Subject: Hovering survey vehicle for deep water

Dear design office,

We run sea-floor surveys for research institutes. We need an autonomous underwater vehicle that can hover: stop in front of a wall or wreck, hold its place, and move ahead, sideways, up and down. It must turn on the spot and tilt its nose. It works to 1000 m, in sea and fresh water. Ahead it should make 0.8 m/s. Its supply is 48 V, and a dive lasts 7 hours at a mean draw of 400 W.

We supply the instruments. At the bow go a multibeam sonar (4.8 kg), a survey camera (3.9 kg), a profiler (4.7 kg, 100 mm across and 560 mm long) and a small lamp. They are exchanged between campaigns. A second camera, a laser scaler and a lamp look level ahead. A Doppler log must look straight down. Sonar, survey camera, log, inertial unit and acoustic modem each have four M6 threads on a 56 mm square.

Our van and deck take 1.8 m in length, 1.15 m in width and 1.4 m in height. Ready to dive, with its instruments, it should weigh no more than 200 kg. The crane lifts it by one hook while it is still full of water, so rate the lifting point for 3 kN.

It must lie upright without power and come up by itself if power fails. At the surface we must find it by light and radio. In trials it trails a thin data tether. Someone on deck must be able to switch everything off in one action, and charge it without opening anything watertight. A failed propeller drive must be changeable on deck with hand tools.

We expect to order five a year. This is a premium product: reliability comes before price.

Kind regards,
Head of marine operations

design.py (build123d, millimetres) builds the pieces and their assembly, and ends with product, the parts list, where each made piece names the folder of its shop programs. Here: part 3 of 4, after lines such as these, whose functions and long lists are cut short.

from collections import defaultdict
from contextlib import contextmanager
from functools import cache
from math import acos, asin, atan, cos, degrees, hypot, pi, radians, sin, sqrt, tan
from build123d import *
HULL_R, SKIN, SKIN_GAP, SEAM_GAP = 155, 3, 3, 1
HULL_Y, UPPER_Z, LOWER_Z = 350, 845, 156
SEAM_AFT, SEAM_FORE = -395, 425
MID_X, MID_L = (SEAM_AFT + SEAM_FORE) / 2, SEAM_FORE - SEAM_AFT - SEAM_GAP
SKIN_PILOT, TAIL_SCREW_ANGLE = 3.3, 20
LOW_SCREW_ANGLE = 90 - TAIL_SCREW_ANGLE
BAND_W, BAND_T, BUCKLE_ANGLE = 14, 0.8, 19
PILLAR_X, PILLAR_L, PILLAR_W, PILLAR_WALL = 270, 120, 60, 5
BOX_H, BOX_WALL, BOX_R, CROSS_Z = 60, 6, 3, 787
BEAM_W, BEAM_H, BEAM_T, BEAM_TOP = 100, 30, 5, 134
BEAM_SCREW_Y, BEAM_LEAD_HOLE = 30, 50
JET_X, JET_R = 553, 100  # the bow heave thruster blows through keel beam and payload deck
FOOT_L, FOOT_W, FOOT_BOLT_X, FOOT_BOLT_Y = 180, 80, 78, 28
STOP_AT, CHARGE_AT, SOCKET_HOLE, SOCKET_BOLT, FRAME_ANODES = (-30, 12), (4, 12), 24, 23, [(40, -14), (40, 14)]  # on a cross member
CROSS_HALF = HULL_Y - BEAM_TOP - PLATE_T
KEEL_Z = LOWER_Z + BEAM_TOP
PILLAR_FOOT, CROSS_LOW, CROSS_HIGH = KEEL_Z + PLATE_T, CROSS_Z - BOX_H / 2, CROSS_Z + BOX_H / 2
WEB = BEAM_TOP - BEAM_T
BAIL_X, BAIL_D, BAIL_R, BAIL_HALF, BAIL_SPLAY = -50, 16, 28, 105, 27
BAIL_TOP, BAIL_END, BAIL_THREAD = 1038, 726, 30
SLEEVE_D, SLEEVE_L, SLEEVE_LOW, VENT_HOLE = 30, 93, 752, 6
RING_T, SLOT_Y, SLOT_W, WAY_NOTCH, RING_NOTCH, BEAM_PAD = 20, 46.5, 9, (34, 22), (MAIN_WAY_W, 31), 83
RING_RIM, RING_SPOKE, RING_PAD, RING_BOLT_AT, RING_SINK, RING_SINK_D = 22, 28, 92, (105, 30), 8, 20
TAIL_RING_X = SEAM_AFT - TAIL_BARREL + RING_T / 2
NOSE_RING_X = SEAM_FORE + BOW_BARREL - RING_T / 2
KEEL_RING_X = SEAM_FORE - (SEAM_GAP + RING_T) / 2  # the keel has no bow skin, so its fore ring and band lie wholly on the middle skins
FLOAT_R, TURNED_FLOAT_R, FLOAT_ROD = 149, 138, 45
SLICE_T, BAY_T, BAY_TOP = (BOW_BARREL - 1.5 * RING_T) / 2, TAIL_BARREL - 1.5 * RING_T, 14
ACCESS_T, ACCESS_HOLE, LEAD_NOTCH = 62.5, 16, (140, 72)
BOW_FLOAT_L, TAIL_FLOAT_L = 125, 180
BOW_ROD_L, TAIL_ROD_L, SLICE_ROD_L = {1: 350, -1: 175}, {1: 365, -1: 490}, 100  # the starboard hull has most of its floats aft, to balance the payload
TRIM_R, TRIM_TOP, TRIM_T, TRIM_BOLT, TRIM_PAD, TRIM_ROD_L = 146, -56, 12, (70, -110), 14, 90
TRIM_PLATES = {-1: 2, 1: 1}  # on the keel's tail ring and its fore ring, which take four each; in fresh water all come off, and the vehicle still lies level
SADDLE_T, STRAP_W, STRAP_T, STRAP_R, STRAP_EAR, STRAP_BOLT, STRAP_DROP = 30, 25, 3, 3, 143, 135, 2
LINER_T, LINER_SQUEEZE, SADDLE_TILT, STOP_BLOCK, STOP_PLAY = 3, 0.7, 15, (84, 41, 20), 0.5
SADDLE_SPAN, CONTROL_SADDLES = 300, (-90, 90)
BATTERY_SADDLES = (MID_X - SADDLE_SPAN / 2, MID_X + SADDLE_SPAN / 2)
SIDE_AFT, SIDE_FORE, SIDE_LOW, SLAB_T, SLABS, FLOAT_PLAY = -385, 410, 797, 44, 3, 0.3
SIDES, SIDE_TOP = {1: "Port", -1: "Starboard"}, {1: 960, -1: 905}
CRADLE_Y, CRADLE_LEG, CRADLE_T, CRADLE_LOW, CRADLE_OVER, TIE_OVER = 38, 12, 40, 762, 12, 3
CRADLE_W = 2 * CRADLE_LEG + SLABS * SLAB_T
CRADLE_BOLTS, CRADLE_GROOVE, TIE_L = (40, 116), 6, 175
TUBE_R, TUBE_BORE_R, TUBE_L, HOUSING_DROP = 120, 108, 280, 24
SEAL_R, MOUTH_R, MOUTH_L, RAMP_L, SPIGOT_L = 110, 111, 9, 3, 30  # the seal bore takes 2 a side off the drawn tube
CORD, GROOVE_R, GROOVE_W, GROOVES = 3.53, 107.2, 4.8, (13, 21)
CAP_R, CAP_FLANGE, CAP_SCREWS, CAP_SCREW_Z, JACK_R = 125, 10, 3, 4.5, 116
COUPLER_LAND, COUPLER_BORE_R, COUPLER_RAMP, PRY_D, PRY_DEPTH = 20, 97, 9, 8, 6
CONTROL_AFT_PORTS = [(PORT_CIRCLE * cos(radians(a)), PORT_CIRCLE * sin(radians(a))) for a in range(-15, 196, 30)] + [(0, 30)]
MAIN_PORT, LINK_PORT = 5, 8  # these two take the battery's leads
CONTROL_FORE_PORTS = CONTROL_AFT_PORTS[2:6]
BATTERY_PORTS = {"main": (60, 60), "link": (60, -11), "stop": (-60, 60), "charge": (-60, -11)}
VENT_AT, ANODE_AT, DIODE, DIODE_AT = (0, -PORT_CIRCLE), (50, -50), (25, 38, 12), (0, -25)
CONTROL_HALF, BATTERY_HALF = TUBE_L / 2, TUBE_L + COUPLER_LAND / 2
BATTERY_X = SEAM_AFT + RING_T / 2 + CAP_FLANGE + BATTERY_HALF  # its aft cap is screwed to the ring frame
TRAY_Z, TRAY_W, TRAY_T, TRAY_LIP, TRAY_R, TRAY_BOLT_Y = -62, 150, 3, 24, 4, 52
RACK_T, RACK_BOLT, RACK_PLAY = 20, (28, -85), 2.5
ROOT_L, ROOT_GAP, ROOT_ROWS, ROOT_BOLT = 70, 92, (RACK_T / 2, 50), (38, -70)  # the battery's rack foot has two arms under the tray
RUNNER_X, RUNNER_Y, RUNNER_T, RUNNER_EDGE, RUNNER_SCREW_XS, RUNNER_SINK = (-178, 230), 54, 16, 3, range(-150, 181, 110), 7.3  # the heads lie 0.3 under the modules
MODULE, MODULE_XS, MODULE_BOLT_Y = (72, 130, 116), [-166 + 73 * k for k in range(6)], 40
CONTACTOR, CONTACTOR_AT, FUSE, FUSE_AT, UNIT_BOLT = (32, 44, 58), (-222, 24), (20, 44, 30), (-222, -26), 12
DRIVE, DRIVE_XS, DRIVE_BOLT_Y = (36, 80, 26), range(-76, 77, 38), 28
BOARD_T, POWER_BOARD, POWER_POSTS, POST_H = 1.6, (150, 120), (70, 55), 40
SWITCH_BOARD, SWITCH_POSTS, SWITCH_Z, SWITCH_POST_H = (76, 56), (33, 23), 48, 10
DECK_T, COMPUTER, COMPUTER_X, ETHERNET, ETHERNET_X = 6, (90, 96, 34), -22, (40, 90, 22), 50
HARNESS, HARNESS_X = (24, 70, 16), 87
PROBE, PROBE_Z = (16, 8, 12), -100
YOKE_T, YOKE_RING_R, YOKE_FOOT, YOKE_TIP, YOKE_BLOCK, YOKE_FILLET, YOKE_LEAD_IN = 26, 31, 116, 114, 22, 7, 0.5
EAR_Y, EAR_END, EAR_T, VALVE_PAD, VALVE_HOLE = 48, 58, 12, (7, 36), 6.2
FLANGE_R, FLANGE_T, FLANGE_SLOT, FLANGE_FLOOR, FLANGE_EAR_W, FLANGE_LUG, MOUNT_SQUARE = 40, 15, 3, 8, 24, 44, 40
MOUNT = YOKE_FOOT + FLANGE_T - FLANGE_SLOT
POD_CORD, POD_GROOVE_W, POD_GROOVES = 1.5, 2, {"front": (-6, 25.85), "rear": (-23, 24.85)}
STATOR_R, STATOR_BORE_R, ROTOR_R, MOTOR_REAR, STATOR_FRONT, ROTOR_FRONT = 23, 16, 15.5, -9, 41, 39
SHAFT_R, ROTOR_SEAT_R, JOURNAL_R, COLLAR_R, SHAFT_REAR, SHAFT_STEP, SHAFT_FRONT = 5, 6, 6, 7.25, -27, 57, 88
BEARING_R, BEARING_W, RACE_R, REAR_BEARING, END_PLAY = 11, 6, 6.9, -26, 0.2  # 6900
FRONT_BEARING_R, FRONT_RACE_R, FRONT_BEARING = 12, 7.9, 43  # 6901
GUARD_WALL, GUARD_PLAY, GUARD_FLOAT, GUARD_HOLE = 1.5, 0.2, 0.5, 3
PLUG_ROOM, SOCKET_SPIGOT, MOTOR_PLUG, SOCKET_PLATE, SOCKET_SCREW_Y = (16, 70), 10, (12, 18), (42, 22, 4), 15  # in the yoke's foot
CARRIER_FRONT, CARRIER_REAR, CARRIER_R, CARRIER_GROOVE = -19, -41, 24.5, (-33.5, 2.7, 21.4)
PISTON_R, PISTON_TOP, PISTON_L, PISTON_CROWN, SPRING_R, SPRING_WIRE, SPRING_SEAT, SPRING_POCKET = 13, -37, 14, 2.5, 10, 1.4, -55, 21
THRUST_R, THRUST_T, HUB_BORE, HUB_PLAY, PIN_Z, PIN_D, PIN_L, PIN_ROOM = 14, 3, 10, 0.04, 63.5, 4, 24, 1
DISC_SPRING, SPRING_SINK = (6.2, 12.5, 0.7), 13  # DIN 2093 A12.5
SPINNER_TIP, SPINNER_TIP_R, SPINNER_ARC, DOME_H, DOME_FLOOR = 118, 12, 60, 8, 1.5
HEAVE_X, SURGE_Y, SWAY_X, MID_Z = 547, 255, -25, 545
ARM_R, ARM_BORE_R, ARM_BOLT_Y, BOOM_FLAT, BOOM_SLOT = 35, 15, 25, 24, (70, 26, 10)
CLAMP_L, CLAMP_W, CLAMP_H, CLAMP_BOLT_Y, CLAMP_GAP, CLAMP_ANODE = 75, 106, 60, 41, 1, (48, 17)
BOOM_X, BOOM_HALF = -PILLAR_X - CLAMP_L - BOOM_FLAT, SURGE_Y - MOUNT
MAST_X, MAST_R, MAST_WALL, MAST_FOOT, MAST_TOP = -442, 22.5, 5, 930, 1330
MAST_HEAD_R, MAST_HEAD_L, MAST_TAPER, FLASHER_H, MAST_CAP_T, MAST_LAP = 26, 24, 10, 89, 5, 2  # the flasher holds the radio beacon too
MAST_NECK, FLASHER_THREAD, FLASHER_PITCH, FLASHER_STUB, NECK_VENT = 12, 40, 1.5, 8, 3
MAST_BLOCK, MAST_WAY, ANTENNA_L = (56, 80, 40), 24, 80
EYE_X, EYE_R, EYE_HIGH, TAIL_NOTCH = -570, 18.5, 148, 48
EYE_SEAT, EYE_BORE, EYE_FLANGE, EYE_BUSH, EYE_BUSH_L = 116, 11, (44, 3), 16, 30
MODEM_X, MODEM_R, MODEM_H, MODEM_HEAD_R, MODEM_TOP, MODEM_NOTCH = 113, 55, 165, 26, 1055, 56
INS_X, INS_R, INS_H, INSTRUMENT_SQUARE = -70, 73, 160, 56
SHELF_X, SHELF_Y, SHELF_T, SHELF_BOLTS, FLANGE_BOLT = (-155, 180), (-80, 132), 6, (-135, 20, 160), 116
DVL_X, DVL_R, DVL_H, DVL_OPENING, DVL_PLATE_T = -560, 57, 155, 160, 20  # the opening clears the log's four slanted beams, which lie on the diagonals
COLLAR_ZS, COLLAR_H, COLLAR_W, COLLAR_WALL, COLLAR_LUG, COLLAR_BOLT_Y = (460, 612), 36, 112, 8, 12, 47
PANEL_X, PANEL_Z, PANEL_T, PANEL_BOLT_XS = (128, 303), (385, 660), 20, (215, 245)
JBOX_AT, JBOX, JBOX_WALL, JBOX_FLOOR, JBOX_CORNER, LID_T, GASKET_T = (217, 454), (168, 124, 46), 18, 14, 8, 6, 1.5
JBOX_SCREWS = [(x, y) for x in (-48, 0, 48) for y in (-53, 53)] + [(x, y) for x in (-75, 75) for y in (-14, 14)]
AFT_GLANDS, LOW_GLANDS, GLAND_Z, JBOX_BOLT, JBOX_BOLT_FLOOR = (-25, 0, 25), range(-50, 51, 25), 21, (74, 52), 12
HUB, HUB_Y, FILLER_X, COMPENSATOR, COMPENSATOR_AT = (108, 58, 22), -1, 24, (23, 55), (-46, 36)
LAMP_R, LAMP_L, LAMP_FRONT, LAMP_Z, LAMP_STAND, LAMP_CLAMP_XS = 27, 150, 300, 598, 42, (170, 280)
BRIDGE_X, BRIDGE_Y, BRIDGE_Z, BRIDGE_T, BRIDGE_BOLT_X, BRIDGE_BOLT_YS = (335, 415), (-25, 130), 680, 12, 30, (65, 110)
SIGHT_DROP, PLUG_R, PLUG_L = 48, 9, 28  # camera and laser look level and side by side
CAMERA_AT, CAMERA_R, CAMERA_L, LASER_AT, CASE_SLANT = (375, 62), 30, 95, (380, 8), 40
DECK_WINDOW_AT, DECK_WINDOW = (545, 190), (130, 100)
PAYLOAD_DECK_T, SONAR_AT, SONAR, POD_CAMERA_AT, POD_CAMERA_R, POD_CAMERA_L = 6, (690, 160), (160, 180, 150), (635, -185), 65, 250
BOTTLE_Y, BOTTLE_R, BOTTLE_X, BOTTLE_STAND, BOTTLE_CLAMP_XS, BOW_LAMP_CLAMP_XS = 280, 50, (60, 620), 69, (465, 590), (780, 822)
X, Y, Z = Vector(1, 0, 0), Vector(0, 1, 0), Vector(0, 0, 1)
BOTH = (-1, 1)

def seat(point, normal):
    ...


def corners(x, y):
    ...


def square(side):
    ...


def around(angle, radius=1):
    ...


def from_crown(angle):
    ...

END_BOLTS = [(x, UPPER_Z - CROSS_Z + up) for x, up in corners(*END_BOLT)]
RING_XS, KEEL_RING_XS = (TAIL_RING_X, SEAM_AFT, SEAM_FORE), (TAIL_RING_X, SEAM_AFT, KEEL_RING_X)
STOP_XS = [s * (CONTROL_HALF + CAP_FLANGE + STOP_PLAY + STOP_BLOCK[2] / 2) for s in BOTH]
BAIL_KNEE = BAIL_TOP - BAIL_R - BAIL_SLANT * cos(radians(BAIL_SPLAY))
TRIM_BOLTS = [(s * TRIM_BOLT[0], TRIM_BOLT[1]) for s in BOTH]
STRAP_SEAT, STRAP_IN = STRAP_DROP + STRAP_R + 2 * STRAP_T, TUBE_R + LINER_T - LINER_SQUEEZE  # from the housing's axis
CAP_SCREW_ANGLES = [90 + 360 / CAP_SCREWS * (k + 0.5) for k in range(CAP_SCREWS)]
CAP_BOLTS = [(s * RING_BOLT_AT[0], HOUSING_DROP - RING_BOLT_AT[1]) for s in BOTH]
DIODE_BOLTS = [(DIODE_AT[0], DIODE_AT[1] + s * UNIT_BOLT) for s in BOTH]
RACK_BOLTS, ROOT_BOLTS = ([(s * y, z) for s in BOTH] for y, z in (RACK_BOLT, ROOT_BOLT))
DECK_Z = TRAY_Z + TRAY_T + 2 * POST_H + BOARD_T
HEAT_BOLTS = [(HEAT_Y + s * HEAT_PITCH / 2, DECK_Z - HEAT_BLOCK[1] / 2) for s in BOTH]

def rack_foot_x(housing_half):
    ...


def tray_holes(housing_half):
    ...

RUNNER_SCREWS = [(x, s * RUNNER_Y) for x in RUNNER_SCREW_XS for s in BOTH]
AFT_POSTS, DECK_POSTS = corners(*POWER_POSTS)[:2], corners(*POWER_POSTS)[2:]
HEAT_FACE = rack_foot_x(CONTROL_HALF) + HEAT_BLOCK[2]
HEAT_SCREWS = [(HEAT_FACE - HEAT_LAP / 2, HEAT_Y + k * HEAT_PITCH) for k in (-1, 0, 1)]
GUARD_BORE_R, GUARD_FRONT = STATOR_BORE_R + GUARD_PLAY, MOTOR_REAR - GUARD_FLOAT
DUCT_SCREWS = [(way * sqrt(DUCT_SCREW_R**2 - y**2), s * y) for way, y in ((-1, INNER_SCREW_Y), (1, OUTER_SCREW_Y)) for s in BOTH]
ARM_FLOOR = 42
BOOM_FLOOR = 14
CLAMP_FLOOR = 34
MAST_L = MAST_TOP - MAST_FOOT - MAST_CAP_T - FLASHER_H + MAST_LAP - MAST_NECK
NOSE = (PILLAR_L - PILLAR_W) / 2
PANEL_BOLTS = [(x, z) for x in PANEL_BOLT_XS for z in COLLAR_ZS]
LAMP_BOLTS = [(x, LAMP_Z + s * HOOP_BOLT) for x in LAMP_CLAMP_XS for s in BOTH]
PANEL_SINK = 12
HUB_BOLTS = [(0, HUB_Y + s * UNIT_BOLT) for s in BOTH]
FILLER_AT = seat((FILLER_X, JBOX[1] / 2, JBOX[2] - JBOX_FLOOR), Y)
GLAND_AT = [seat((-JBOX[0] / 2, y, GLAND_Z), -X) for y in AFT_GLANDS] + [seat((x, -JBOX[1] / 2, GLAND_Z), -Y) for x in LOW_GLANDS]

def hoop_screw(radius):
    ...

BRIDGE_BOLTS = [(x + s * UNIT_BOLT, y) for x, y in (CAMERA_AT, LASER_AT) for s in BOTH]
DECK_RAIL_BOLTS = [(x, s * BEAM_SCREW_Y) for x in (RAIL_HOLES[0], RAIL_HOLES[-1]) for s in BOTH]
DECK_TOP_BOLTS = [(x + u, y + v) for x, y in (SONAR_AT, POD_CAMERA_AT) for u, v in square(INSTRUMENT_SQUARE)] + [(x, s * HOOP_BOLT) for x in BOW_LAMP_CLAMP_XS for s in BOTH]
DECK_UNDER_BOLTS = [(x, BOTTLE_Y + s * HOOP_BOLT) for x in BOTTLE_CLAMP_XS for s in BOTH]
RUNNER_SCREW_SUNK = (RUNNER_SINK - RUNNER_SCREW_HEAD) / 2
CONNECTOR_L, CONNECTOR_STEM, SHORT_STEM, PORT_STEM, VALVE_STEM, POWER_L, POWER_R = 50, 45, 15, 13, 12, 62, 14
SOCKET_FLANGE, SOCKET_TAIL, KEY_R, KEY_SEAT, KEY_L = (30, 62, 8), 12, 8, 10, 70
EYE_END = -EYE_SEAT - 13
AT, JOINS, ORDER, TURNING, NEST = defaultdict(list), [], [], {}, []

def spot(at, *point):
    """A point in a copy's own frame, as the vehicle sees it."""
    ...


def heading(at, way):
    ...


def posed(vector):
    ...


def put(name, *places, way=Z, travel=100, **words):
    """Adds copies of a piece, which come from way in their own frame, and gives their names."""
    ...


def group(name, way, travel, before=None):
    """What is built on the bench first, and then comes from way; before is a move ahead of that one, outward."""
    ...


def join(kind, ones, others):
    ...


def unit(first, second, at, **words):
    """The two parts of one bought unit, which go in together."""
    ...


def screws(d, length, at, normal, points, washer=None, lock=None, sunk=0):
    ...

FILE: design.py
def nuts(d, at, normal, points, washer=None, travel=30):
    places = [at * seat(p, normal) for p in points]
    if washer:
        put(washer[0], *places, travel=40)
    return put(f"Lock nut M{d}", *[p * Pos(0, 0, washer[1] if washer else 0) for p in places], travel=travel)


def frame(origin, x_way, z_way):
    return Plane(origin=origin, x_dir=x_way, z_dir=z_way).location


def across(x):
    """A flat piece standing across a hull, from x forward."""
    return frame((x, 0, 0), Y, X)


HERE, KEEL, BEAM = Location(), Pos(0, 0, LOWER_Z), Pos(0, 0, BEAM_TOP) * Rot(180, 0, 0)
HULL = {side: Pos(0, side * HULL_Y, UPPER_Z) * Rot(side * 90, 0, 0) for side in BOTH}
CONTROL, BATTERY = Pos(0, HULL_Y + HOUSING_DROP, UPPER_Z), Pos(BATTERY_X, 0, LOWER_Z - HOUSING_DROP)
FLOAT_WASHER, BAIL_WASHER, WIDE_M5, WIDE_M6, PLAIN_M5 = ("Float washer", 2), ("Washer M16", 3), ("Wide washer M5", 1.2), ("Wide washer M6", 1.6), ("Washer M5", 1)
BUSH_L = 10
THRUSTERS = {  # place and hand; pairs turn against each other
    "surge starboard": (frame((BOOM_X - YOKE_T / 2, -SURGE_Y, MID_Z), -Y, -X), 1),
    "surge port": (frame((BOOM_X - YOKE_T / 2, SURGE_Y, MID_Z), Y, -X), -1),
    "sway": (frame((SWAY_X, -YOKE_T / 2, MID_Z), X, -Y), 1),
    "heave bow": (frame((HEAVE_X, 0, CROSS_Z + YOKE_T / 2), X, Z), 1),
    "heave stern": (frame((-HEAVE_X, 0, CROSS_Z + YOKE_T / 2), -X, Z), -1)}
MOTORS, PILLARS, CROSS_MEMBERS = {}, {}, {}


def weld_frame():
    """TIG welded in a jig; the plates are tapped afterwards, and the whole is anodised."""
    spine = put("Spine", Pos(0, 0, CROSS_Z))
    join("weld", spine, put("Bail sleeve", *[Pos(BAIL_X + s * BAIL_HALF, 0, SLEEVE_LOW) for s in BOTH]))
    for end, name in ((-1, "Aft pillar"), (1, "Fore pillar")):
        x = end * PILLAR_X
        CROSS_MEMBERS[end] = put("Cross member", Pos(x, 0, CROSS_Z) * Rot(0, 0, 90 - 90 * end), way=X)
        PILLARS[end] = put(name, Pos(x, 0, PILLAR_FOOT), way=-Z)
        join("weld", CROSS_MEMBERS[end], spine + PILLARS[end] + put("End plate", *[frame((x, s * CROSS_HALF, CROSS_Z), -s * X, s * Y) for s in BOTH]))
        join("weld", PILLARS[end], put("Foot plate", Pos(x, 0, KEEL_Z), way=-Z))


BAIL_ANODE_AT, BAIL_CLIP_AT = 65, 122


def on_bail(side, along):
    """A place on a slanted leg of the bail, so far above its knee."""
    knee, up = around(BAIL_SPLAY, BAIL_R), Vector(-side * sin(radians(BAIL_SPLAY)), 0, cos(radians(BAIL_SPLAY)))
    return frame(Vector(BAIL_X + side * (BAIL_HALF - BAIL_R + knee.X), 0, BAIL_KNEE + knee.Y) + up * along, Y.cross(up), up)


def fit_bail():
    legs = [(BAIL_X + s * BAIL_HALF, 0) for s in BOTH]
    with group("bail", Z, 130):
        bail = put("Lifting bail", Pos(BAIL_X, 0, BAIL_END))
        join("clamp", bail, put("Bail clip", on_bail(1, BAIL_CLIP_AT), way=-Z, along=bail[0]))
        join("clamp", bail, put("Bail anode", *[on_bail(s, BAIL_ANODE_AT) * Rot(0, 0, a) for s in BOTH for a in (0, 180)], way=Y, travel=30))
        join("clamp", bail, put("Bail collar", *[Pos(*p, SLEEVE_LOW + SLEEVE_L) for p in legs], way=-Z, travel=140))
    nuts(BAIL_D, HERE, -Z, [(*p, SLEEVE_LOW) for p in legs], BAIL_WASHER)


CROSS_TOP = {end: Pos(end * PILLAR_X, 0, CROSS_HIGH) * Rot(0, 0, 90 - 90 * end) for end in BOTH}


def fit_stop():
    """The key's magnet holds a potted reed contact shut, so no wet contact can keep the vehicle on."""
    top = CROSS_TOP[-1]
    switch, key = unit("Stop switch", "Stop key", top * Pos(STOP_AT), travel=20)
    join("magnet", [switch], [key])
    put("Charge socket", top * Pos(CHARGE_AT), travel=20)
    screws(5, 16, top, Z, [(x, y + s * SOCKET_BOLT, SOCKET_FLANGE[2]) for x, y in (STOP_AT, CHARGE_AT) for s in BOTH], lock="thread lock")
    for at in CROSS_TOP.values():
        for point in FRAME_ANODES:
            fit_anode(at * Pos(point))


def fit_side_floats():
    for side in BOTH:
        cradles = []
        for pillar_x, face in corners(PILLAR_X, 1):
            at = frame((pillar_x + face * (PILLAR_L + CRADLE_T) / 2, side * CRADLE_Y, CROSS_Z), side * Y, side * X)
            put(SIDES[side] + " cradle", at, way=Y, travel=220)
            screws(6, 50, at, Z * side * face, [(x, 0, side * face * CRADLE_T / 2) for x in CRADLE_BOLTS], WIDE_M6, "thread lock")
            cradles.append(at * seat((CRADLE_W / 2, SIDE_TOP[side] + TIE_OVER - CROSS_Z, 0), X))
        for k in range(SLABS):
            put(SIDES[side] + " float", frame((0, side * (CRADLE_Y + CRADLE_LEG + (k + 0.5) * SLAB_T) + SLAB_T / 2, CROSS_HIGH), X, -Y), way=Y, travel=200)
        put("Float tie", *[at * Pos(0, 0, TIE_L / 2) for at in cradles], travel=TIE_L + 5)
        for at in cradles:
            for way in BOTH:
                nuts(5, at, Z * way, [(0, 0, way * CRADLE_W / 2)])


def fit_anode(at):
    """On a bare seat, with a greased screw in a bare thread."""
    put("Button anode", at, travel=20)
    screws(5, 20, at, Z, [(0, 0, 10)])

def fit_thruster(name):
    at, hand = THRUSTERS[name]
    middle = -YOKE_T / 2
    flange = at * frame((-MOUNT, 0, middle), Y, X)
    put("Thruster flange", flange, travel=30)
    screws(6, 65 if name == "sway" else 20, flange, Z, [(*p, FLANGE_FLOOR) for p in square(MOUNT_SQUARE)], lock="thread lock", sunk=FLANGE_T - FLANGE_FLOOR)
    with group(name + " thruster", heading(at, X), 60):
        pod = put("Thruster pod", at)
        stator = put("Motor stator", at, way=-Z, travel=75)
        for end, (z, radius) in POD_GROOVES.items():
            put(f"Pod {end} O-ring", at * Pos(0, 0, z + POD_GROOVE_W / 2), way=-Z, travel=40)
        put("Thruster yoke", at, way=-Z, travel=45)
        socket = at * frame((-YOKE_FOOT, 0, middle), Y, -X)  # the stator's wires are pushed out through the strut, clipped into their plug and mated in the open
        unit("Thruster socket", "Motor plug", socket, travel=35)
        screws(4, 12, socket, Z, [(s * SOCKET_SCREW_Y, 0, SOCKET_PLATE[2]) for s in BOTH], lock="nylon patch")
        put("Wire guard", at, way=-Z, travel=35)  # over the wires, while the pod is still empty and they can be seen
        with group(name + " rotor", heading(at, -Z), 130):
            shaft = put("Propeller shaft", at)
            rotor = put("Motor rotor", at, way=-Z, travel=60)
            front = unit("Front bearing inner ring", "Front bearing outer ring", at * Pos(0, 0, FRONT_BEARING), travel=50)
            rear = unit("Bearing inner ring", "Bearing outer ring", at * Pos(0, 0, REAR_BEARING), way=-Z, travel=15)
        join("press", pod, put("Shaft seal", at, travel=45) + front[1:])
        with group(name + " carrier", heading(at, -Z), 30):
            carrier = put("Bearing carrier", at)
            put("Carrier O-ring", at * Pos(0, 0, CARRIER_GROOVE[0] + CARRIER_GROOVE[1] / 2), travel=20)
        put("Compensator diaphragm", at, way=-Z, travel=15)
        put("Compensator piston", at, way=-Z, travel=15)
        put("Compensator spring", at * Pos(0, 0, SPRING_SEAT), way=-Z, travel=15)
        put("Pod cap", at, way=-Z, travel=32)  # its thread is locked
        put("Fill valve", at * seat((0, VALVE_PAD[1], middle), Y), travel=15)  # through it the shut pod is evacuated, and filled until the piston is at mid stroke
        collar = put("Thrust collar", at * Pos(0, 0, SHAFT_STEP), travel=40)
        pin = put("Drive pin", at * seat((-PIN_L / 2, 0, PIN_Z), X), travel=PIN_L)
        blades = put("Right propeller" if hand > 0 else "Left propeller", at, travel=40)
        spinner = put("Spinner", at, travel=20) + put("Spinner tip", at * Pos(0, 0, SPINNER_TIP), travel=10)
        spinner += screws(6, 40, at, Z, [(0, 0, SPINNER_TIP + DOME_FLOOR)], ("Disc spring", DISC_SPRING[2]), "thread lock")  # 1 N m flattens the spring, which follows the plastics in the cold
        fit_anode(at * seat((YOKE_TIP, 0, middle), X))
        put("Duct", at, travel=135)
        screws(5, 35, at, -Z, [(*p, 6 - YOKE_T) for p in DUCT_SCREWS])
    screws(8, 25, at, X, [(EAR_T - YOKE_FOOT, s * EAR_Y, middle) for s in BOTH], lock="thread lock")
    join("glue", pod, stator)  # bonded with retaining compound, as frameless motors are
    join("glue", shaft, rotor)
    join("press", shaft, front[:1] + rear[:1] + pin)  # the bearings have js5 and K7 transition seats and are located by opposed shoulders
    join("press", carrier, rear[1:])
    MOTORS[name], TURNING[name + " propeller"] = stator + rotor, shaft + rotor + front[:1] + rear[:1] + collar + pin + blades + spinner


def fit_bush(wall, at):
    join("press", wall, put("Lead bush", at, travel=40))


def fit_thrusters():
    halves = [Pos(-PILLAR_X, 0, MID_Z) * Rot(0, 0, a) for a in (0, 180)]
    join("clamp", PILLARS[-1], put("Pillar clamp", *halves, way=X, travel=80))
    for at in halves:
        screws(8, 50, at, X, [(CLAMP_FLOOR, CLAMP_BOLT_Y, 0)], lock="thread lock")
        fit_bush(PILLARS[-1], at * seat((PILLAR_L / 2 + 1, 0, 0), X))
        fit_anode(at * seat((CLAMP_ANODE[0], CLAMP_W / 2, CLAMP_ANODE[1]), Y))
    fit_bush(PILLARS[1], seat((PILLAR_X - PILLAR_L / 2 - 1, 0, MID_Z), -X))
    boom = frame((BOOM_X, -BOOM_HALF, MID_Z), X, Y)
    put("Surge boom", boom, way=-X)
    screws(6, 50, boom, -X, [(-BOOM_FLOOR, y, BOOM_HALF + z) for y, z in square(MOUNT_SQUARE)], lock="thread lock")
    put("Sway arm", frame((CLAMP_L - PILLAR_X, 0, MID_Z), Y, X))
    for end in BOTH:
        arm = frame((end * (PILLAR_X + PILLAR_L / 2), 0, CROSS_Z), Y, end * X)
        fit_bush(CROSS_MEMBERS[end], arm)
        put("Heave arm", arm)
        screws(6, 50, arm, Z, [(s * ARM_BOLT_Y, 0, ARM_FLOOR) for s in BOTH], lock="thread lock")
    for name in THRUSTERS:
        fit_thruster(name)


def cap_seals(at):
    for z in GROOVES[::-1]:
        put("Housing O-ring", at * Pos(0, 0, z + GROOVE_W / 2), travel=SPIGOT_L)


def cap_screws(at):
    put("Screw M4x16", *[at * seat(around(a, TUBE_R) + Z * CAP_SCREW_Z, around(a)) for a in CAP_SCREW_ANGLES], travel=18)


def fit_cap(name, at, ports, main=None):
    put(name, at)
    for point in ports:
        put({main: "Power connector", VENT_AT: "Vent plug"}.get(point, "Bulkhead connector"), at * seat((*point, -CAP_FLANGE), -Z), travel=50)
    fit_anode(at * seat((*ANODE_AT, -CAP_FLANGE), -Z))
    cap_seals(at)


def stand_units(at, name, points, bolt, under, screw=10):
    """Units that stand on a plate, screwed from below."""
    for x, y in points:
        put(name, at * Pos(x, y, under))
    screws(4, screw, at, -Z, [(x, y + s * bolt, 0) for x, y in points for s in BOTH], lock="nylon patch")


def rack_screws(at, bolts=RACK_BOLTS):
    screws(5, 30, at, Z, [(*p, RACK_T) for p in bolts])


def fit_rack_foot(name, at, half, bolts):
    foot = at * across(rack_foot_x(half))
    put(name, foot, travel=60)
    rack_screws(foot, bolts)
    put("Leak probe", foot * Pos(0, PROBE_Z, RACK_T), travel=20)
    screws(3, 20, foot, Z, [(0, PROBE_Z, RACK_T + PROBE[2])])


def tray_screws(at, half):
    screws(4, 12, at, Z, [(*p, TRAY_Z + TRAY_T) for p in tray_holes(half)[0]], lock="nylon patch")


def close_housing(at, half, name, ports):
    cap = at * frame((half, 0, 0), -Y, -X)
    with group(name.lower(), X, 60):
        fit_cap(name, cap, [*ports, VENT_AT])
        put("Rack guide", cap * Pos(0, 0, SPIGOT_L), travel=30)
        rack_screws(cap * Pos(0, 0, SPIGOT_L))
    cap_screws(cap)


def build_control_housing():
    at, half = CONTROL, CONTROL_HALF
    floor = at * Pos(0, 0, TRAY_Z)
    fit_cap("Control aft cap", at * across(-half), CONTROL_AFT_PORTS, CONTROL_AFT_PORTS[MAIN_PORT])
    fit_rack_foot("Rack foot", at, half, RACK_BOLTS)
    with group("control rack", X, 100):
        put("Control tray", floor)
        stand_units(floor, "Motor drive", [(x, 0) for x in DRIVE_XS], DRIVE_BOLT_Y, TRAY_T)
        level = floor * Pos(0, 0, TRAY_T)
        put("Rack post", *[level * Pos(p) for p in corners(*POWER_POSTS)], travel=20)
        put("Power board", level * Pos(0, 0, POST_H))
        level = level * Pos(0, 0, POST_H + BOARD_T)
        screws(3, 8, level, Z, AFT_POSTS)
        put("Rack post", *[level * Pos(p) for p in DECK_POSTS], travel=20)
    tray_screws(at, half)
    put("Heat block", at * across(rack_foot_x(half)), travel=30)
    screws(5, 35, at, X, [(HEAT_FACE, *p) for p in HEAT_BOLTS])
    deck = at * Pos(0, 0, DECK_Z)
    with group("computer deck", Z, 100):  # it stands on the block and two far posts, so that it lies flat on the block
        put("Computer deck", deck)
        for name, x in (("Computer", COMPUTER_X), ("Ethernet switch", ETHERNET_X), ("Harness plug", HARNESS_X)):
            stand_units(deck, name, [(x, 0)], DRIVE_BOLT_Y, DECK_T, 12)
    screws(4, 16, deck, Z, [(*p, DECK_T) for p in HEAT_SCREWS], lock="nylon patch")
    screws(3, 12, deck, Z, [(*p, DECK_T) for p in DECK_POSTS])
    tube = put("Housing tube", at * across(-half), travel=TUBE_L)
    cap_screws(at * across(-half))
    close_housing(at, half, "Control fore cap", CONTROL_FORE_PORTS)
    return tube


def build_battery():
    at, half = BATTERY, BATTERY_HALF
    cap, floor = at * across(-half), at * Pos(0, 0, TRAY_Z)
    fit_cap("Battery aft cap", cap, BATTERY_PORTS.values(), BATTERY_PORTS["main"])
    board = cap * Pos(0, SWITCH_Z, SPIGOT_L + SWITCH_POST_H)
    put("Board post", *[board * Pos(*p, -SWITCH_POST_H) for p in corners(*SWITCH_POSTS)], travel=20)
    put("Switch board", board)
    screws(3, 8, board, Z, [(*p, BOARD_T) for p in corners(*SWITCH_POSTS)])
    put("Charge diode", cap * Pos(*DIODE_AT, SPIGOT_L), travel=20)
    screws(4, 20, cap, Z, [(*p, SPIGOT_L + DIODE[2]) for p in DIODE_BOLTS])
    fit_rack_foot("Battery rack foot", at, half, RACK_BOLTS + ROOT_BOLTS)
    with group("battery rack", X, 100):
        put("Battery tray", floor)
        put("Rack runner", *[floor * frame((0, s * RUNNER_Y, 0), X, -Y) for s in BOTH], way=-Y, travel=20)
        put("Runner screw", *[floor * Pos(*p, TRAY_T - RUNNER_SCREW_SUNK) for p in RUNNER_SCREWS], travel=12)
        stand_units(floor, "Battery module", [(x, 0) for x in MODULE_XS], MODULE_BOLT_Y, TRAY_T)
        stand_units(floor, "Main contactor", [CONTACTOR_AT], UNIT_BOLT, TRAY_T)
        stand_units(floor, "Main fuse", [FUSE_AT], UNIT_BOLT, TRAY_T)
    tray_screws(at, half)
    tubes = put("Housing tube", cap, travel=2 * half)
    cap_screws(cap)
    sides = [at * frame((-COUPLER_LAND / 2, 0, 0), -Y, -X), at * across(COUPLER_LAND / 2)]
    with group("coupler", X, half + SPIGOT_L):
        put("Housing coupler", at * across(0))
        for side in sides:
            cap_seals(side)
    cap_screws(sides[0])
    tubes += put("Housing tube", sides[1], travel=TUBE_L)
    cap_screws(sides[1])
    close_housing(at, half, "Battery fore cap", [])
    return tubes


def fit_on_beam(hull, name, xs, thickness):
    put(name, *[hull * across(x - thickness / 2) for x in xs], way=-Y)
    screws(6, 25, hull, Z, [(x, s * BEAM_SCREW_Y, BEAM_TOP) for x in xs for s in BOTH])


def strap_in(hull, xs, tubes, tilt=0):
    """The strap's ears seat on the saddle. The ribbed liner keeps steel off aluminium, and stays squeezed when the tube shrinks at depth."""
    for k, x in enumerate(xs):
        at = hull * Pos(0, 0, -HOUSING_DROP) * across(x) * Rot(0, 0, tilt)
        liner = put("Strap liner", at, way=-Y, travel=150)
        join("glue", liner, put("Housing strap", at, way=-Y, travel=150))
        screws(6, 20, at, -Y, [(s * STRAP_BOLT, STRAP_SEAT - STRAP_T, 0) for s in BOTH])
        join("clamp", [tubes[k % len(tubes)]], liner)


def skin_screws(at, x, angles):
    put("Skin screw", *[at * seat(X * x + from_crown(a) * HULL_R, from_crown(a)) for a in angles], travel=18)


def fit_bands(hull, angle, skins):
    """A band over each ring seam draws the skins onto the ring frame; its disc springs take up the 4 mm of girth that the ring loses in the cold."""
    for x, covered in skins.items():
        at = hull * across(x) * Rot(0, 0, angle)
        band = put("Hull band", at, in_place="opened")
        join("clamp", band, covered)
        put("Band buckle", at, way=X, travel=20)


def fit_trim(x, end):
    """The plates lie on the face of the ring frame that looks amidships."""
    outer, inner = x + end * RING_T / 2, x - end * RING_T / 2
    for k in range(TRIM_PLATES[end]):
        put("Trim weight", KEEL * frame((inner - end * k * TRIM_T, 0, 0), -end * Y, -end * X), travel=20)
    put("Trim rod", *[KEEL * seat((outer + end * 13, *p), end * X) for p in TRIM_BOLTS], travel=TRIM_ROD_L)
    nuts(8, KEEL, end * X, [(outer, *p) for p in TRIM_BOLTS], FLOAT_WASHER)
    nuts(8, KEEL, -end * X, [(inner - end * TRIM_PLATES[end] * TRIM_T, *p) for p in TRIM_BOLTS], travel=TRIM_ROD_L)


def fit_keel():
    with group("keel", -Z, 100):
        put("Keel beam", KEEL * BEAM)
        fit_on_beam(KEEL, "Ring frame", KEEL_RING_XS[:1], RING_T)
        fit_trim(TAIL_RING_X, -1)
        log = KEEL * Pos(DVL_X, 0, RING_BOLT_AT[1] - DVL_PLATE_T / 2)
        with group("log", -X, 40):
            put("Log bracket", log)
            put("Doppler log", log, way=-Z)
            screws(6, 30, log, Z, [(*p, DVL_PLATE_T) for p in square(INSTRUMENT_SQUARE)], WIDE_M6)
        screws(6, 35, KEEL, X, [(TAIL_RING_X + RING_T / 2, s * RING_BOLT_AT[0], RING_BOLT_AT[1]) for s in BOTH], WIDE_M6)
        fit_on_beam(KEEL, "Ring frame", KEEL_RING_XS[1:], RING_T)
        fit_trim(KEEL_RING_X, 1)
        fit_on_beam(KEEL, "Saddle", BATTERY_SADDLES, SADDLE_T)
    screws(8, 16, KEEL, -Z, [(s * PILLAR_X + x, y, WEB) for s in BOTH for x, y in corners(FOOT_BOLT_X, FOOT_BOLT_Y)], lock="thread lock")
    with group("battery", X, 70, before=-Z * 300):  # on a lift table, up and then aft
        tubes = build_battery()
    screws(6, 25, BATTERY, -X, [(RING_SINK - RING_T - CAP_FLANGE - BATTERY_HALF, *p) for p in CAP_BOLTS], WIDE_M6, sunk=RING_SINK)
    strap_in(KEEL, BATTERY_SADDLES, tubes)
    middle, tails = [], []
    for angle in (0, 180):
        at = KEEL * Pos(MID_X, 0, 0) * Rot(0, 0, angle) * Rot(90, 0, 0)
        middle += put("Keel skin", at, travel=180)
        for x in BATTERY_SADDLES:
            skin_screws(at, x - MID_X, [TAIL_SCREW_ANGLE])
    for side, name in ((-1, "Keel tail starboard"), (1, "Keel tail port")):
        at = KEEL * Rot(-90 * side, 0, 0)
        tails += put(name, at * Pos(SEAM_AFT, 0, 0), travel=180)
        skin_screws(at, TAIL_RING_X, [s * TAIL_SCREW_ANGLE for s in BOTH])
    fit_bands(KEEL, 90 - BUCKLE_ANGLE, {SEAM_AFT: middle + tails, KEEL_RING_X: middle})


def fit_hull_floats(hull, side):
    bow, tail = NOSE_RING_X + RING_T / 2, TAIL_RING_X - RING_T / 2
    aft, fore = SEAM_AFT + RING_T / 2 + SLICE_T, bow - RING_T
    slices, seam = [aft - SLICE_T, SEAM_FORE - RING_T / 2 - SLICE_T], SEAM_FORE + RING_T / 2
    if side > 0:
        slices += [seam, fore - SLICE_T]
        fore = slices[1]
    else:
        aft = ACCESS_T - PILLAR_X
        for way in BOTH:
            put("Access slice", hull * frame((-PILLAR_X, 0, 0), way * Y, way * X), way=-Y, travel=300)
    for x in slices:
        put("Float slice", hull * across(x), way=-Y, travel=300)
    put("Bay float", hull * frame(((TAIL_RING_X + SEAM_AFT - side * BAY_T) / 2, 0, 0), side * Y, side * X), way=-Y, travel=300)
    put("Bow float", hull * across(bow))
    with group(SIDES[side].lower() + " tail", -X, 40):
        cone = put("Tail float", hull * frame((tail, 0, 0), side * Y, -X))
        if side < 0:
            eye = Pos(EYE_X, -HULL_Y, UPPER_Z)
            join("glue", cone, put("Eye bush", *[eye * seat(Z * s * EYE_SEAT, Z * s) for s in BOTH], travel=60))
            put("Tether eye", eye, travel=EYE_SEAT - EYE_END)
            nuts(8, eye, -Z, [(0, 0, -EYE_SEAT)])
    rods = [("bow", BOW_ROD_L[side], 1, bow + BOW_FLOAT_L, fore), ("tail", TAIL_ROD_L[side], -1, tail - TAIL_FLOAT_L, aft)]
    if side < 0:
        rods.append(("slice", SLICE_ROD_L, -1, slices[1], seam))
    for name, length, way, outer, inner in rods:
        put(f"{SIDES[side]} {name} rod", *[hull * seat(((outer + inner + way * length) / 2, 0, s * FLOAT_ROD), way * X) for s in BOTH], travel=length)
        nuts(8, hull, way * X, [(outer, 0, s * FLOAT_ROD) for s in BOTH], FLOAT_WASHER)
        nuts(8, hull, -way * X, [(inner, 0, s * FLOAT_ROD) for s in BOTH], FLOAT_WASHER)


def fit_mast():
    foot = Pos(MAST_X, HULL_Y, MAST_FOOT)
    put("Mast foot", foot)
    screws(6, 25, HULL[1], -X, [(TAIL_RING_X - RING_T / 2 + RING_SINK, RING_BOLT_AT[0], s * RING_BOLT_AT[1]) for s in BOTH], WIDE_M6, sunk=RING_SINK)
    with group("mast", Z, 60):
        mast = put("Mast", foot)
        top = foot * Pos(0, 0, MAST_L)
        join("glue", mast, put("Antenna", top, travel=90) + put("Mast head", top, travel=30))  # potted in polyurethane
        with group("flasher", Z, 15):  # the cap is its grip; its cell lies behind a lid in the threaded base
            top *= Pos(0, 0, MAST_NECK)
            join("glue", put("Flasher", top), put("Mast cap", top * Pos(0, 0, FLASHER_H - MAST_LAP), travel=10))
    put("Set screw M5x16", foot * seat((0, MAST_R + 16, UPPER_Z + RING_BOLT_AT[0] - MAST_FOOT - 10), Y), travel=20)


def fit_navigation():
    shelf = Pos(0, -HULL_Y, UPPER_Z - BEAM_W / 2 - SHELF_T)
    put("Instrument shelf", shelf, way=-Y, travel=200)
    screws(6, 20, shelf, -Z, [(x, FLANGE_BOLT, 0) for x in SHELF_BOLTS])
    nuts(6, shelf, Z, [(x, FLANGE_BOLT, SHELF_T + BEAM_T) for x in SHELF_BOLTS])
    for name, x in (("Inertial unit", INS_X), ("Acoustic modem", MODEM_X)):
        put(name, shelf * Pos(x, 0, SHELF_T))
        screws(6, 18, shelf, -Z, [(x + u, v, 0) for u, v in square(INSTRUMENT_SQUARE)])


def fit_half_skins(at, facing, outer):
    """The half of an upper hull that faces to port or to starboard."""
    bow = put(("Outer" if outer else SIDES[facing]) + " bow skin", at * Pos(SEAM_FORE, 0, 0), travel=180)
    tail = put(SIDES[facing] + " tail skin", at * Pos(SEAM_AFT, 0, 0), travel=180)
    skin_screws(at, NOSE_RING_X, [0 if outer else facing * LOW_SCREW_ANGLE])
    skin_screws(at, TAIL_RING_X, [facing * LOW_SCREW_ANGLE])
    return bow + put("Outer skin" if outer else "Inner skin", at * Pos(MID_X, 0, 0), travel=180) + tail


def fit_upper_hull(side):
    hull = HULL[side]
    with group(SIDES[side].lower() + " hull", side * Y, 100):
        put("Upper beam", hull * BEAM)
        fit_on_beam(hull, "Ring frame", RING_XS, RING_T)
        fit_on_beam(hull, "Nose disc", [NOSE_RING_X], RING_T)
        if side > 0:
            fit_mast()
        fit_hull_floats(hull, side)
        if side > 0:
            fit_on_beam(hull, "Side saddle", CONTROL_SADDLES, SADDLE_T)
            fit_on_beam(hull, "Housing stop", STOP_XS, STOP_BLOCK[2])
            with group("control housing", from_crown(90 - SADDLE_TILT), 300):
                tube = build_control_housing()
            strap_in(hull, CONTROL_SADDLES, tube, SADDLE_TILT)
        else:
            fit_navigation()
        inner = fit_half_skins(hull, -side, False)
    screws(8, 16, HERE, side * Y, [(s * PILLAR_X + x, side * (HULL_Y - WEB), CROSS_Z + z) for s in BOTH for x, z in END_BOLTS], lock="thread lock")
    outer = fit_half_skins(hull * Rot(180, 0, 0), side, True)
    fit_bands(hull, 90 - side * (90 - BUCKLE_ANGLE), {SEAM_AFT: inner[1:] + outer[1:], SEAM_FORE: inner[:2] + outer[:2]})


def clamp_in(name, at, hoops, clamps, radius, travel):
    join("clamp", put(name, at, travel=travel), clamps)
    for place in hoops:
        screws(5, 30, place, Y, [(*hoop_screw(radius), 0)], PLAIN_M5)


PANEL = frame((0, -COLLAR_W / 2, 0), X, -Y)
JUNCTION = PANEL * Pos(*JBOX_AT, PANEL_T)
LAMP_Y, GLAND_L = -COLLAR_W / 2 - PANEL_T - LAMP_STAND, 20


def fit_instruments():
    join("clamp", PILLARS[1], put("Collar block", *[Pos(PILLAR_X, 0, z) for z in COLLAR_ZS], way=-X, travel=110))
    join("clamp", PILLARS[1], put("Collar cap", *[Pos(PILLAR_X + NOSE, 0, z) for z in COLLAR_ZS], way=X, travel=32))
    put("Collar screw", *[seat((PILLAR_X + NOSE + COLLAR_LUG, s * COLLAR_BOLT_Y, z), X) for z in COLLAR_ZS for s in BOTH], travel=27)
    with group("camera bridge", -Z, 30):
        shelf = Pos(0, 0, BRIDGE_Z)
        put("Camera bridge", shelf)
        put("Camera", shelf * Pos(CAMERA_AT), way=-Z)
        put("Laser scaler", shelf * Pos(LASER_AT), way=-Z)
        screws(5, 25, shelf, Z, [(*p, BRIDGE_T + 4) for p in BRIDGE_BOLTS], WIDE_M5)
    screws(6, 20, HERE, -Z, [(PILLAR_X + BRIDGE_BOLT_X, y, CROSS_LOW - BRIDGE_T) for y in BRIDGE_BOLT_YS], WIDE_M6)
    hoops = [frame((x, LAMP_Y, LAMP_Z), -Z, -X) for x in LAMP_CLAMP_XS]
    with group("panel", -Y, 40):
        put("Instrument panel", PANEL * Pos(PANEL_X[0], PANEL_Z[0]))
        clamps = put("Lamp clamp", *hoops, way=Y)
        screws(6, 20, PANEL, -Z, [(*p, PANEL_SINK) for p in LAMP_BOLTS])
    screws(6, 20, PANEL, Z, [(*p, PANEL_T - PANEL_SINK) for p in PANEL_BOLTS])
    clamp_in("Lamp", seat((LAMP_FRONT, LAMP_Y, LAMP_Z), X), hoops, clamps, LAMP_R, LAMP_L)
    with group("junction box", -Y, 60):
        put("Junction box", JUNCTION)
        put("Cable gland", *[JUNCTION * at for at in GLAND_AT], travel=25)
        put("Box compensator", JUNCTION * seat(COMPENSATOR_AT, -Z), travel=15)
        put("Fill valve", JUNCTION * FILLER_AT, travel=15)  # the shut box is filled through it, as the pods are
        put("Payload switch", JUNCTION * Pos(0, HUB_Y, JBOX_FLOOR))
        screws(4, 30, JUNCTION, Z, [(*p, JBOX_FLOOR + HUB[2]) for p in HUB_BOLTS])
    screws(5, 25, JUNCTION, Z, [(*p, JBOX_BOLT_FLOOR) for p in corners(*JBOX_BOLT)])
    put("Box gasket", JUNCTION * Pos(0, 0, JBOX[2]))
    lid = JUNCTION * Pos(0, 0, JBOX[2] + 0.85 * GASKET_T)
    put("Box lid", lid)
    screws(5, 18, lid, Z, [(*p, LID_T) for p in JBOX_SCREWS])


BOW_LAMP, BOTTLE_Z = (865, 0, KEEL_Z - LAMP_STAND), KEEL_Z + PAYLOAD_DECK_T + BOTTLE_STAND


def fit_payload():
    deck = Pos(0, 0, KEEL_Z)
    put("Payload deck", deck, travel=40)
    screws(6, 20, deck, Z, [(*p, PAYLOAD_DECK_T) for p in DECK_RAIL_BOLTS])
    nuts(6, deck, -Z, [(*p, -BEAM_T) for p in DECK_RAIL_BOLTS])
    put("Multibeam sonar", deck * Pos(SONAR_AT), way=-Z)
    put("Survey camera", deck * Pos(POD_CAMERA_AT), way=-Z)
    hoops = [frame((x, *BOW_LAMP[1:]), -Y, X) for x in BOW_LAMP_CLAMP_XS]
    clamps = put("Lamp clamp", *hoops, way=Y)
    screws(6, 18, deck, Z, [(*p, PAYLOAD_DECK_T) for p in DECK_TOP_BOLTS])
    clamp_in("Lamp", seat(BOW_LAMP, X), hoops, clamps, LAMP_R, LAMP_L)
    hoops = [frame((x, BOTTLE_Y, BOTTLE_Z), Y, X) for x in BOTTLE_CLAMP_XS]
    clamps = put("Profiler clamp", *hoops, way=Y)
    screws(6, 18, deck, -Z, DECK_UNDER_BOLTS)
    clamp_in("Profiler", seat((BOTTLE_X[0], BOTTLE_Y, BOTTLE_Z), X), hoops, clamps, BOTTLE_R, BOTTLE_X[1] - BOTTLE_X[0])


weld_frame()
fit_bail()
fit_thrusters()
fit_instruments()
fit_keel()
fit_stop()
fit_side_floats()
fit_payload()
fit_upper_hull(-1)
fit_upper_hull(1)



CABLES, BEND = [], 3.2
LEAD, MAIN_LEAD, WIRE, BUS_WIRE, THIN_WIRE, HARNESS_D, OVER_PLUG, PLUG_OUT = 6, 14, 3, 6, 2, 8, 26, CAP_FLANGE + CONNECTOR_L
LANES = {"sway": -228, "mast": -240, "main": -257, "link": -268, "log": -276, "tether": -284, "surge port": -292, "surge starboard": -300, "heave stern": -312,
         "payload": 228, "inertial": 252, "modem": 264, "heave bow": 312}  # x of each lead in the cross members
CHANNEL_Y, TETHER_END, ROWS = HULL_Y - WEB + 9, (-790, -320, 370), (LOWER_Z + WEB - 15, LOWER_Z + WEB - 5)
PLUS_AT, MINUS_AT, HOTEL_AT, OUTLETS_AT, PAYLOAD_AT = (-62, 22), (-62, 6), (-36, -6), [(x, 51) for x in range(-56, 57, 28)], (64, 14)  # plugs on the power board
WATCH_AT, RAIL_12_AT, RAIL_24_AT, CONTROL_PROBE_AT = (-52, -52), (-20, -52), (30, -46), (-69, -42)
SWITCH_PLUG_Y, KEY_X, COIL_X, LINK_X, PACK_X = 21, -20, -6, 7, 20  # and on the switch board
PACK_PITCH = 3.96  # JST VH
POLE_X, POLE_Y, JUMPER_H = 17, 26, 20  # the terminals on a battery module
RED_WIRE, BLUE_WIRE, TIE = "red rubber", "blue rubber", "black plastic"


def cable(d, *points, finish="black rubber"):
    """Straight runs between these corners, each rounded to BEND diameters."""
    points = [Vector(p) for p in points]
    ways = [(b - a).normalized() for a, b in zip(points, points[1:])]
    through = [(points[0], ways[0])]
    for corner, before, after in zip(points[1:], ways, ways[1:]):
        cut = BEND * d * tan(radians(before.get_angle(after)) / 2)
        through += [(corner - before * cut, before), (corner + after * cut, after)]
    CABLES.append({"d": d, "finish": finish, "through": [["frame", posed(p), posed(way)] for p, way in [*through, (points[-1], ways[-1])]]})


def port(end, k, out):
    """A point on the axis of one of the control housing's connectors, out from the tube's end."""
    y, z = (CONTROL_AFT_PORTS if end < 0 else CONTROL_FORE_PORTS)[k]
    return spot(CONTROL, end * (CONTROL_HALF + out), -end * y, z)


def into_cross_member(end, k, x):
    plug = port(end, k, PLUG_OUT)
    return [plug, (x, plug.Y, plug.Z), (x, plug.Y, CROSS_Z)]


def battery_port(name, out):
    return spot(BATTERY, -BATTERY_HALF - out, *BATTERY_PORTS[name])


def down_channel(side, x):
    y, over_float = side * CHANNEL_Y, UPPER_Z + 55
    return [(x, y + side * 40, UPPER_Z), (x - 55, y, UPPER_Z), (MAST_X, y, UPPER_Z), (MAST_X, y + side * 50, over_float), (MAST_X, side * HULL_Y, over_float)]

def lay_thruster_leads():
    """Each is plugged at both ends."""
    for name, k, y in (("sway", 7, 0), ("surge port", 6, 4), ("surge starboard", 0, -4), ("heave stern", 1, 0), ("heave bow", 3, 0)):
        x, at, middle = LANES[name], THRUSTERS[name][0], -YOKE_T / 2
        drop = [] if "heave" in name else [(x, y, MID_Z)]
        boom = [(BOOM_X, y, MID_Z)] if y else []
        cable(LEAD, *into_cross_member(1 if x > 0 else -1, k, x), (x, y, CROSS_Z), *drop, *boom, spot(at, -YOKE_FOOT - CONNECTOR_L, 0, middle))
        cable(4, spot(at, SOCKET_SPIGOT + MOTOR_PLUG[1] - YOKE_FOOT, 0, middle), spot(at, -(STATOR_R + GUARD_BORE_R + GUARD_WALL) / 2, 0, MOTOR_REAR - 2), finish=RED_WIRE)


def lay_aft_leads():
    (low, high), x, y = ROWS, LANES["main"], 7
    start, plug, under = port(-1, MAIN_PORT, CAP_FLANGE + POWER_L), battery_port("main", CAP_FLANGE + POWER_L - 10), low + 4
    side = plug + (Vector(plug.X, y, under) - plug).normalized() * POWER_R  # the battery's plug is angled
    cable(MAIN_LEAD, start, (x, start.Y, start.Z), (x, start.Y, CROSS_Z), (x, y, CROSS_Z), (x, y, under), (plug.X, y, under), side)
    x, y, plug = LANES["link"], -4, battery_port("link", PLUG_OUT)
    loop = plug.X - 21
    cable(LEAD, *into_cross_member(-1, LINK_PORT, x), (x, y, CROSS_Z), (x, y, low), (loop, y, low), (loop, plug.Y, plug.Z), plug)
    x = LANES["log"]
    cable(LEAD, *into_cross_member(-1, 4, x), (x, y, CROSS_Z), (x, y, high), (DVL_X, y, high), (DVL_X, 0, LOWER_Z + RING_BOLT_AT[1] - DVL_PLATE_T / 2 + PLUG_L))
    top, plug = spot(CROSS_TOP[-1], *STOP_AT, -SOCKET_TAIL), battery_port("stop", PLUG_OUT)
    cable(LEAD, top, (top.X, top.Y, MID_Z - 50), (top.X - 20, top.Y, MID_Z - 150), (top.X - 20, top.Y, low), (loop, top.Y, low), (loop, plug.Y, plug.Z), plug)
    top, plug = spot(CROSS_TOP[-1], *CHARGE_AT, -SOCKET_TAIL), battery_port("charge", PLUG_OUT)
    cable(LEAD, top, (top.X, top.Y, high), (loop - 8, top.Y, high), (loop - 8, plug.Y, plug.Z), plug)
    x, plug = LANES["mast"], port(-1, 3, PLUG_OUT)
    cable(LEAD, plug, (x, plug.Y, plug.Z), (x, plug.Y, UPPER_Z), *down_channel(1, x), (MAST_X, HULL_Y, MAST_FOOT + MAST_L - ANTENNA_L))
    x, y, crown, end = LANES["tether"], -HULL_Y, UPPER_Z + HULL_R, Vector(TETHER_END)
    cable(LEAD, *into_cross_member(-1, 2, x), (x, -CHANNEL_Y - 40, CROSS_Z), *down_channel(-1, x), (MAST_X, y, crown + 5), (EYE_X + 50, y, crown + 5), (EYE_X - 20, y, crown - 3),
          (EYE_X - 100, y + 10, crown - 35), (end.X + 30, end.Y + 20, UPPER_Z + 50), (end.X + 20, end.Y + 25, UPPER_Z - 20), end)
    cable(3 * LEAD, end, end - Z * CONNECTOR_L, finish="#9c4a3c plastic")


def lay_deck_lines():
    """The bonding wire between the bail's anodes, and the tails of the two ties that hold the tether at its eye."""
    aft, fore = (spot(on_bail(s, BAIL_ANODE_AT), -s * 12, 0, 0) for s in BOTH)
    cable(4, aft, aft + (12, 0, -8), fore + (-12, 0, -8), fore, finish="grey plastic")
    eye = Vector(EYE_X, -HULL_Y, UPPER_Z + EYE_HIGH)
    cable(2.5, eye + (0, 3, 4), eye + (8, EYE_R + 4, 4), eye + (12, 42, 34), finish=TIE)
    cable(2.5, eye + (-100, 8, -28), eye + (-102, -15, -31), eye + (-104, -60, -46), finish=TIE)


def lay_fore_leads():
    x, plug = LANES["inertial"], around(45, INS_R - 5 + PLUG_L) + (INS_X, -HULL_Y, UPPER_Z)
    turn_in = plug + around(45, 12)
    cable(LEAD, *into_cross_member(1, 1, x), (x, turn_in.Y, CROSS_Z), (x, turn_in.Y, UPPER_Z), turn_in, plug)
    x = LANES["modem"]
    cable(LEAD, *into_cross_member(1, 2, x), (x, -HULL_Y, CROSS_Z), (x, -HULL_Y, UPPER_Z), (MODEM_X + MODEM_R + PLUG_L, -HULL_Y, UPPER_Z))
    camera, feed, lamp, laser, survey, bow_lamp, sonar, profiler = (spot(JUNCTION * at, 0, 0, GLAND_L) for at in GLAND_AT)
    ahead, up = X * (GLAND_L + (JBOX[0] - HUB[0]) / 2), Z * (GLAND_L + (JBOX[1] - HUB[1]) / 2 + HUB_Y)  # on to the payload switch
    x, loop, aft = LANES["payload"], feed.X - 25, PILLAR_X - PILLAR_L / 2 - 30
    cable(LEAD, *into_cross_member(1, 0, x), (x, 0, CROSS_Z), (x, 0, MID_Z), (aft, 0, MID_Z), (loop, -25, feed.Z), feed - X * 25, feed + ahead)
    plug = Vector(LAMP_FRONT - LAMP_L - PLUG_L, LAMP_Y, LAMP_Z)
    cable(LEAD, lamp + ahead, lamp - X * 22, plug - X * 22, plug)
    plug = Vector(CAMERA_AT[0] - CAMERA_L / 2 - PLUG_L, CAMERA_AT[1] + CAMERA_R / 2, BRIDGE_Z - SIGHT_DROP)
    cable(LEAD, camera + ahead, camera - X * 25, (loop, -40, camera.Z), (aft, plug.Y, camera.Z), (aft, plug.Y, plug.Z), plug)
    plug, x, y = Vector(LASER_AT[0], LASER_AT[1] - 12 - PLUG_L, BRIDGE_Z - 20), PANEL_X[0] + 10, -44
    cable(LEAD, laser + up, laser - Z * 25, (x, y, laser.Z - 25), (x, y, plug.Z), plug - Y * 20, plug)
    plug = Vector(POD_CAMERA_AT[0] - POD_CAMERA_L / 2 - PLUG_L, POD_CAMERA_AT[1] + POD_CAMERA_R / 2, KEEL_Z - POD_CAMERA_R - 16)
    cable(LEAD, survey + up, survey - Z * 50, (SEAM_FORE + 20, plug.Y, KEEL_Z + 15), (SEAM_FORE + 20, plug.Y, plug.Z), plug)
    plug, y = Vector(BOW_LAMP) - X * (LAMP_L + PLUG_L), -JET_R - 10
    cable(LEAD, bow_lamp + up, bow_lamp - Z * 40, (SEAM_FORE - 65, bow_lamp.Y, bow_lamp.Z - 40), (SEAM_FORE - 15, y, KEEL_Z - 12), (SEAM_FORE + 45, y, KEEL_Z - 12), (plug.X - 45, y, plug.Z), plug - X * 25, plug)
    plug, x, over = Vector(SONAR_AT[0] - SONAR[0] / 2 - PLUG_L, SONAR_AT[1], KEEL_Z - SONAR[2] / 2), DECK_WINDOW_AT[0], sonar.Z - 30
    cable(LEAD, sonar + up, sonar - Z * 30, (SEAM_FORE - 65, -70, over), (x - 75, plug.Y, over), (x, plug.Y, over), (x, plug.Y, plug.Z), plug)
    plug, over = Vector(BOTTLE_X[1] + PLUG_L, BOTTLE_Y, BOTTLE_Z), profiler.Z - 20
    cable(LEAD, profiler + up, profiler - Z * 20, (SEAM_FORE - 60, -85, over), (x - 65, 150, over), plug + (25, -80, 0), plug + X * 25, plug)


def wire_probe(housing, half, side, foot, *start):
    """Down past the tray's lip and the end of the rack's foot to the leak probe on the housing's floor."""
    x, probe = (rack_foot_x(half) + length + PROBE[2] / 2 for length in (foot, RACK_T))
    way = [(x, TRAY_W / 2 + 3, TRAY_Z - 6), *[(x, ROOT_GAP / 2 - 8, PROBE_Z + 5)] * (foot > RACK_T), (probe, 24, PROBE_Z), (probe, PROBE[0] / 2, PROBE_Z)]
    cable(THIN_WIRE, *start, *[spot(housing, x, side * y, z) for x, y, z in way], finish=BLUE_WIRE)


def wire_battery():
    floor, arch = BATTERY * Pos(0, 0, TRAY_Z + TRAY_T), Z * JUMPER_H
    main, link, stop, charge = (battery_port(name, CAP_FLANGE - CONNECTOR_STEM) for name in BATTERY_PORTS)
    fuse, contactor = spot(floor, *FUSE_AT, FUSE[2]), spot(floor, *CONTACTOR_AT, CONTACTOR[2])
    plus, minus = (spot(floor, MODULE_XS[0] - POLE_X, s * POLE_Y, MODULE[2]) for s in BOTH)
    for aft, fore in zip(MODULE_XS, MODULE_XS[1:]):
        for d, y, finish in ((BUS_WIRE, -POLE_Y, RED_WIRE), (BUS_WIRE, POLE_Y, "black rubber"), (WIRE, 0, BLUE_WIRE)):
            a, b = spot(floor, aft + POLE_X, y, MODULE[2]), spot(floor, fore - POLE_X, y, MODULE[2])
            cable(d, a, a + arch, b + arch, b, finish=finish)
    cable(WIRE, (plus.X + POLE_X - MODULE[0] / 2, link.Y - 3, link.Z - 3), link - Z * 3, finish=BLUE_WIRE)
    cable(BUS_WIRE, plus, plus + arch, (fuse.X, fuse.Y - 10, plus.Z + JUMPER_H), fuse - Y * 10, finish=RED_WIRE)
    cable(BUS_WIRE, fuse + Y * 11, (fuse.X, fuse.Y + 11, contactor.Z + JUMPER_H), contactor + arch, contactor, finish=RED_WIRE)
    cable(BUS_WIRE, contactor + Y * 14, contactor + Y * 14 + arch, (contactor.X, main.Y, main.Z - 4), main - Z * 4, finish=RED_WIRE)
    cable(BUS_WIRE, minus, minus + arch, (contactor.X + 7, main.Y - 10, minus.Z + JUMPER_H), main + (15, 0, 4), main + Z * 4)
    board = spot(BATTERY, SPIGOT_L + SWITCH_POST_H + BOARD_T - BATTERY_HALF, 0, SWITCH_Z - SWITCH_PLUG_Y)
    cable(WIRE, stop, stop + X * 22, (stop.X + 22, KEY_X, board.Z), board + Y * KEY_X)
    coil = contactor + (-12, -14, 0)
    cable(WIRE, coil, coil + Z * 13, (coil.X, COIL_X, board.Z), board + Y * COIL_X)
    cable(WIRE, board + Y * LINK_X, (link.X + 18, LINK_X, board.Z), link + (18, 0, 21), link + (18, 0, 2), link + Z * 2, finish=RED_WIRE)
    feed, back = (PACK_X + s * PACK_PITCH / 2 for s in BOTH)
    cable(THIN_WIRE, fuse - X * 7, fuse + (-7, 0, 33), (fuse.X - 7, feed, board.Z), board + Y * feed, finish=RED_WIRE)
    pole = minus - Y * 6
    cable(THIN_WIRE, pole, pole + Z * 8, (board.X + 16, back, pole.Z + 8), board + (16, back, 0), board + Y * back)
    diode = spot(BATTERY, SPIGOT_L + DIODE[2] - BATTERY_HALF, DIODE_AT[0] - 8, DIODE_AT[1])
    cable(WIRE, charge + Z * 2, charge + (17, 0, 2), diode + (10, 0, 10), diode + Z * 10, finish=RED_WIRE)
    cable(WIRE, diode - Z * 8, (fuse.X - FUSE[0] / 2, diode.Y - 4, diode.Z - 8), finish=RED_WIRE)
    pole, x = minus + (7, -7, 0), fuse.X + 12
    cable(WIRE, charge - Z * 3, (x, charge.Y + 4, charge.Z - 3), (x, charge.Y + 4, pole.Z + 11), (x, 0, pole.Z + 11), pole + Z * 11, pole)
    plug = board + (0, PACK_X, 2 * SWITCH_PLUG_Y)
    wire_probe(BATTERY, BATTERY_HALF, 1, ROOT_L, plug, plug + X * 12, (plug.X + 12, main.Y + 2, plug.Z + 7), (plug.X + 12, TRAY_W / 2 + 5, main.Z - 4), spot(floor, rack_foot_x(BATTERY_HALF) + ROOT_L + 6, TRAY_W / 2 + 5, TRAY_LIP))
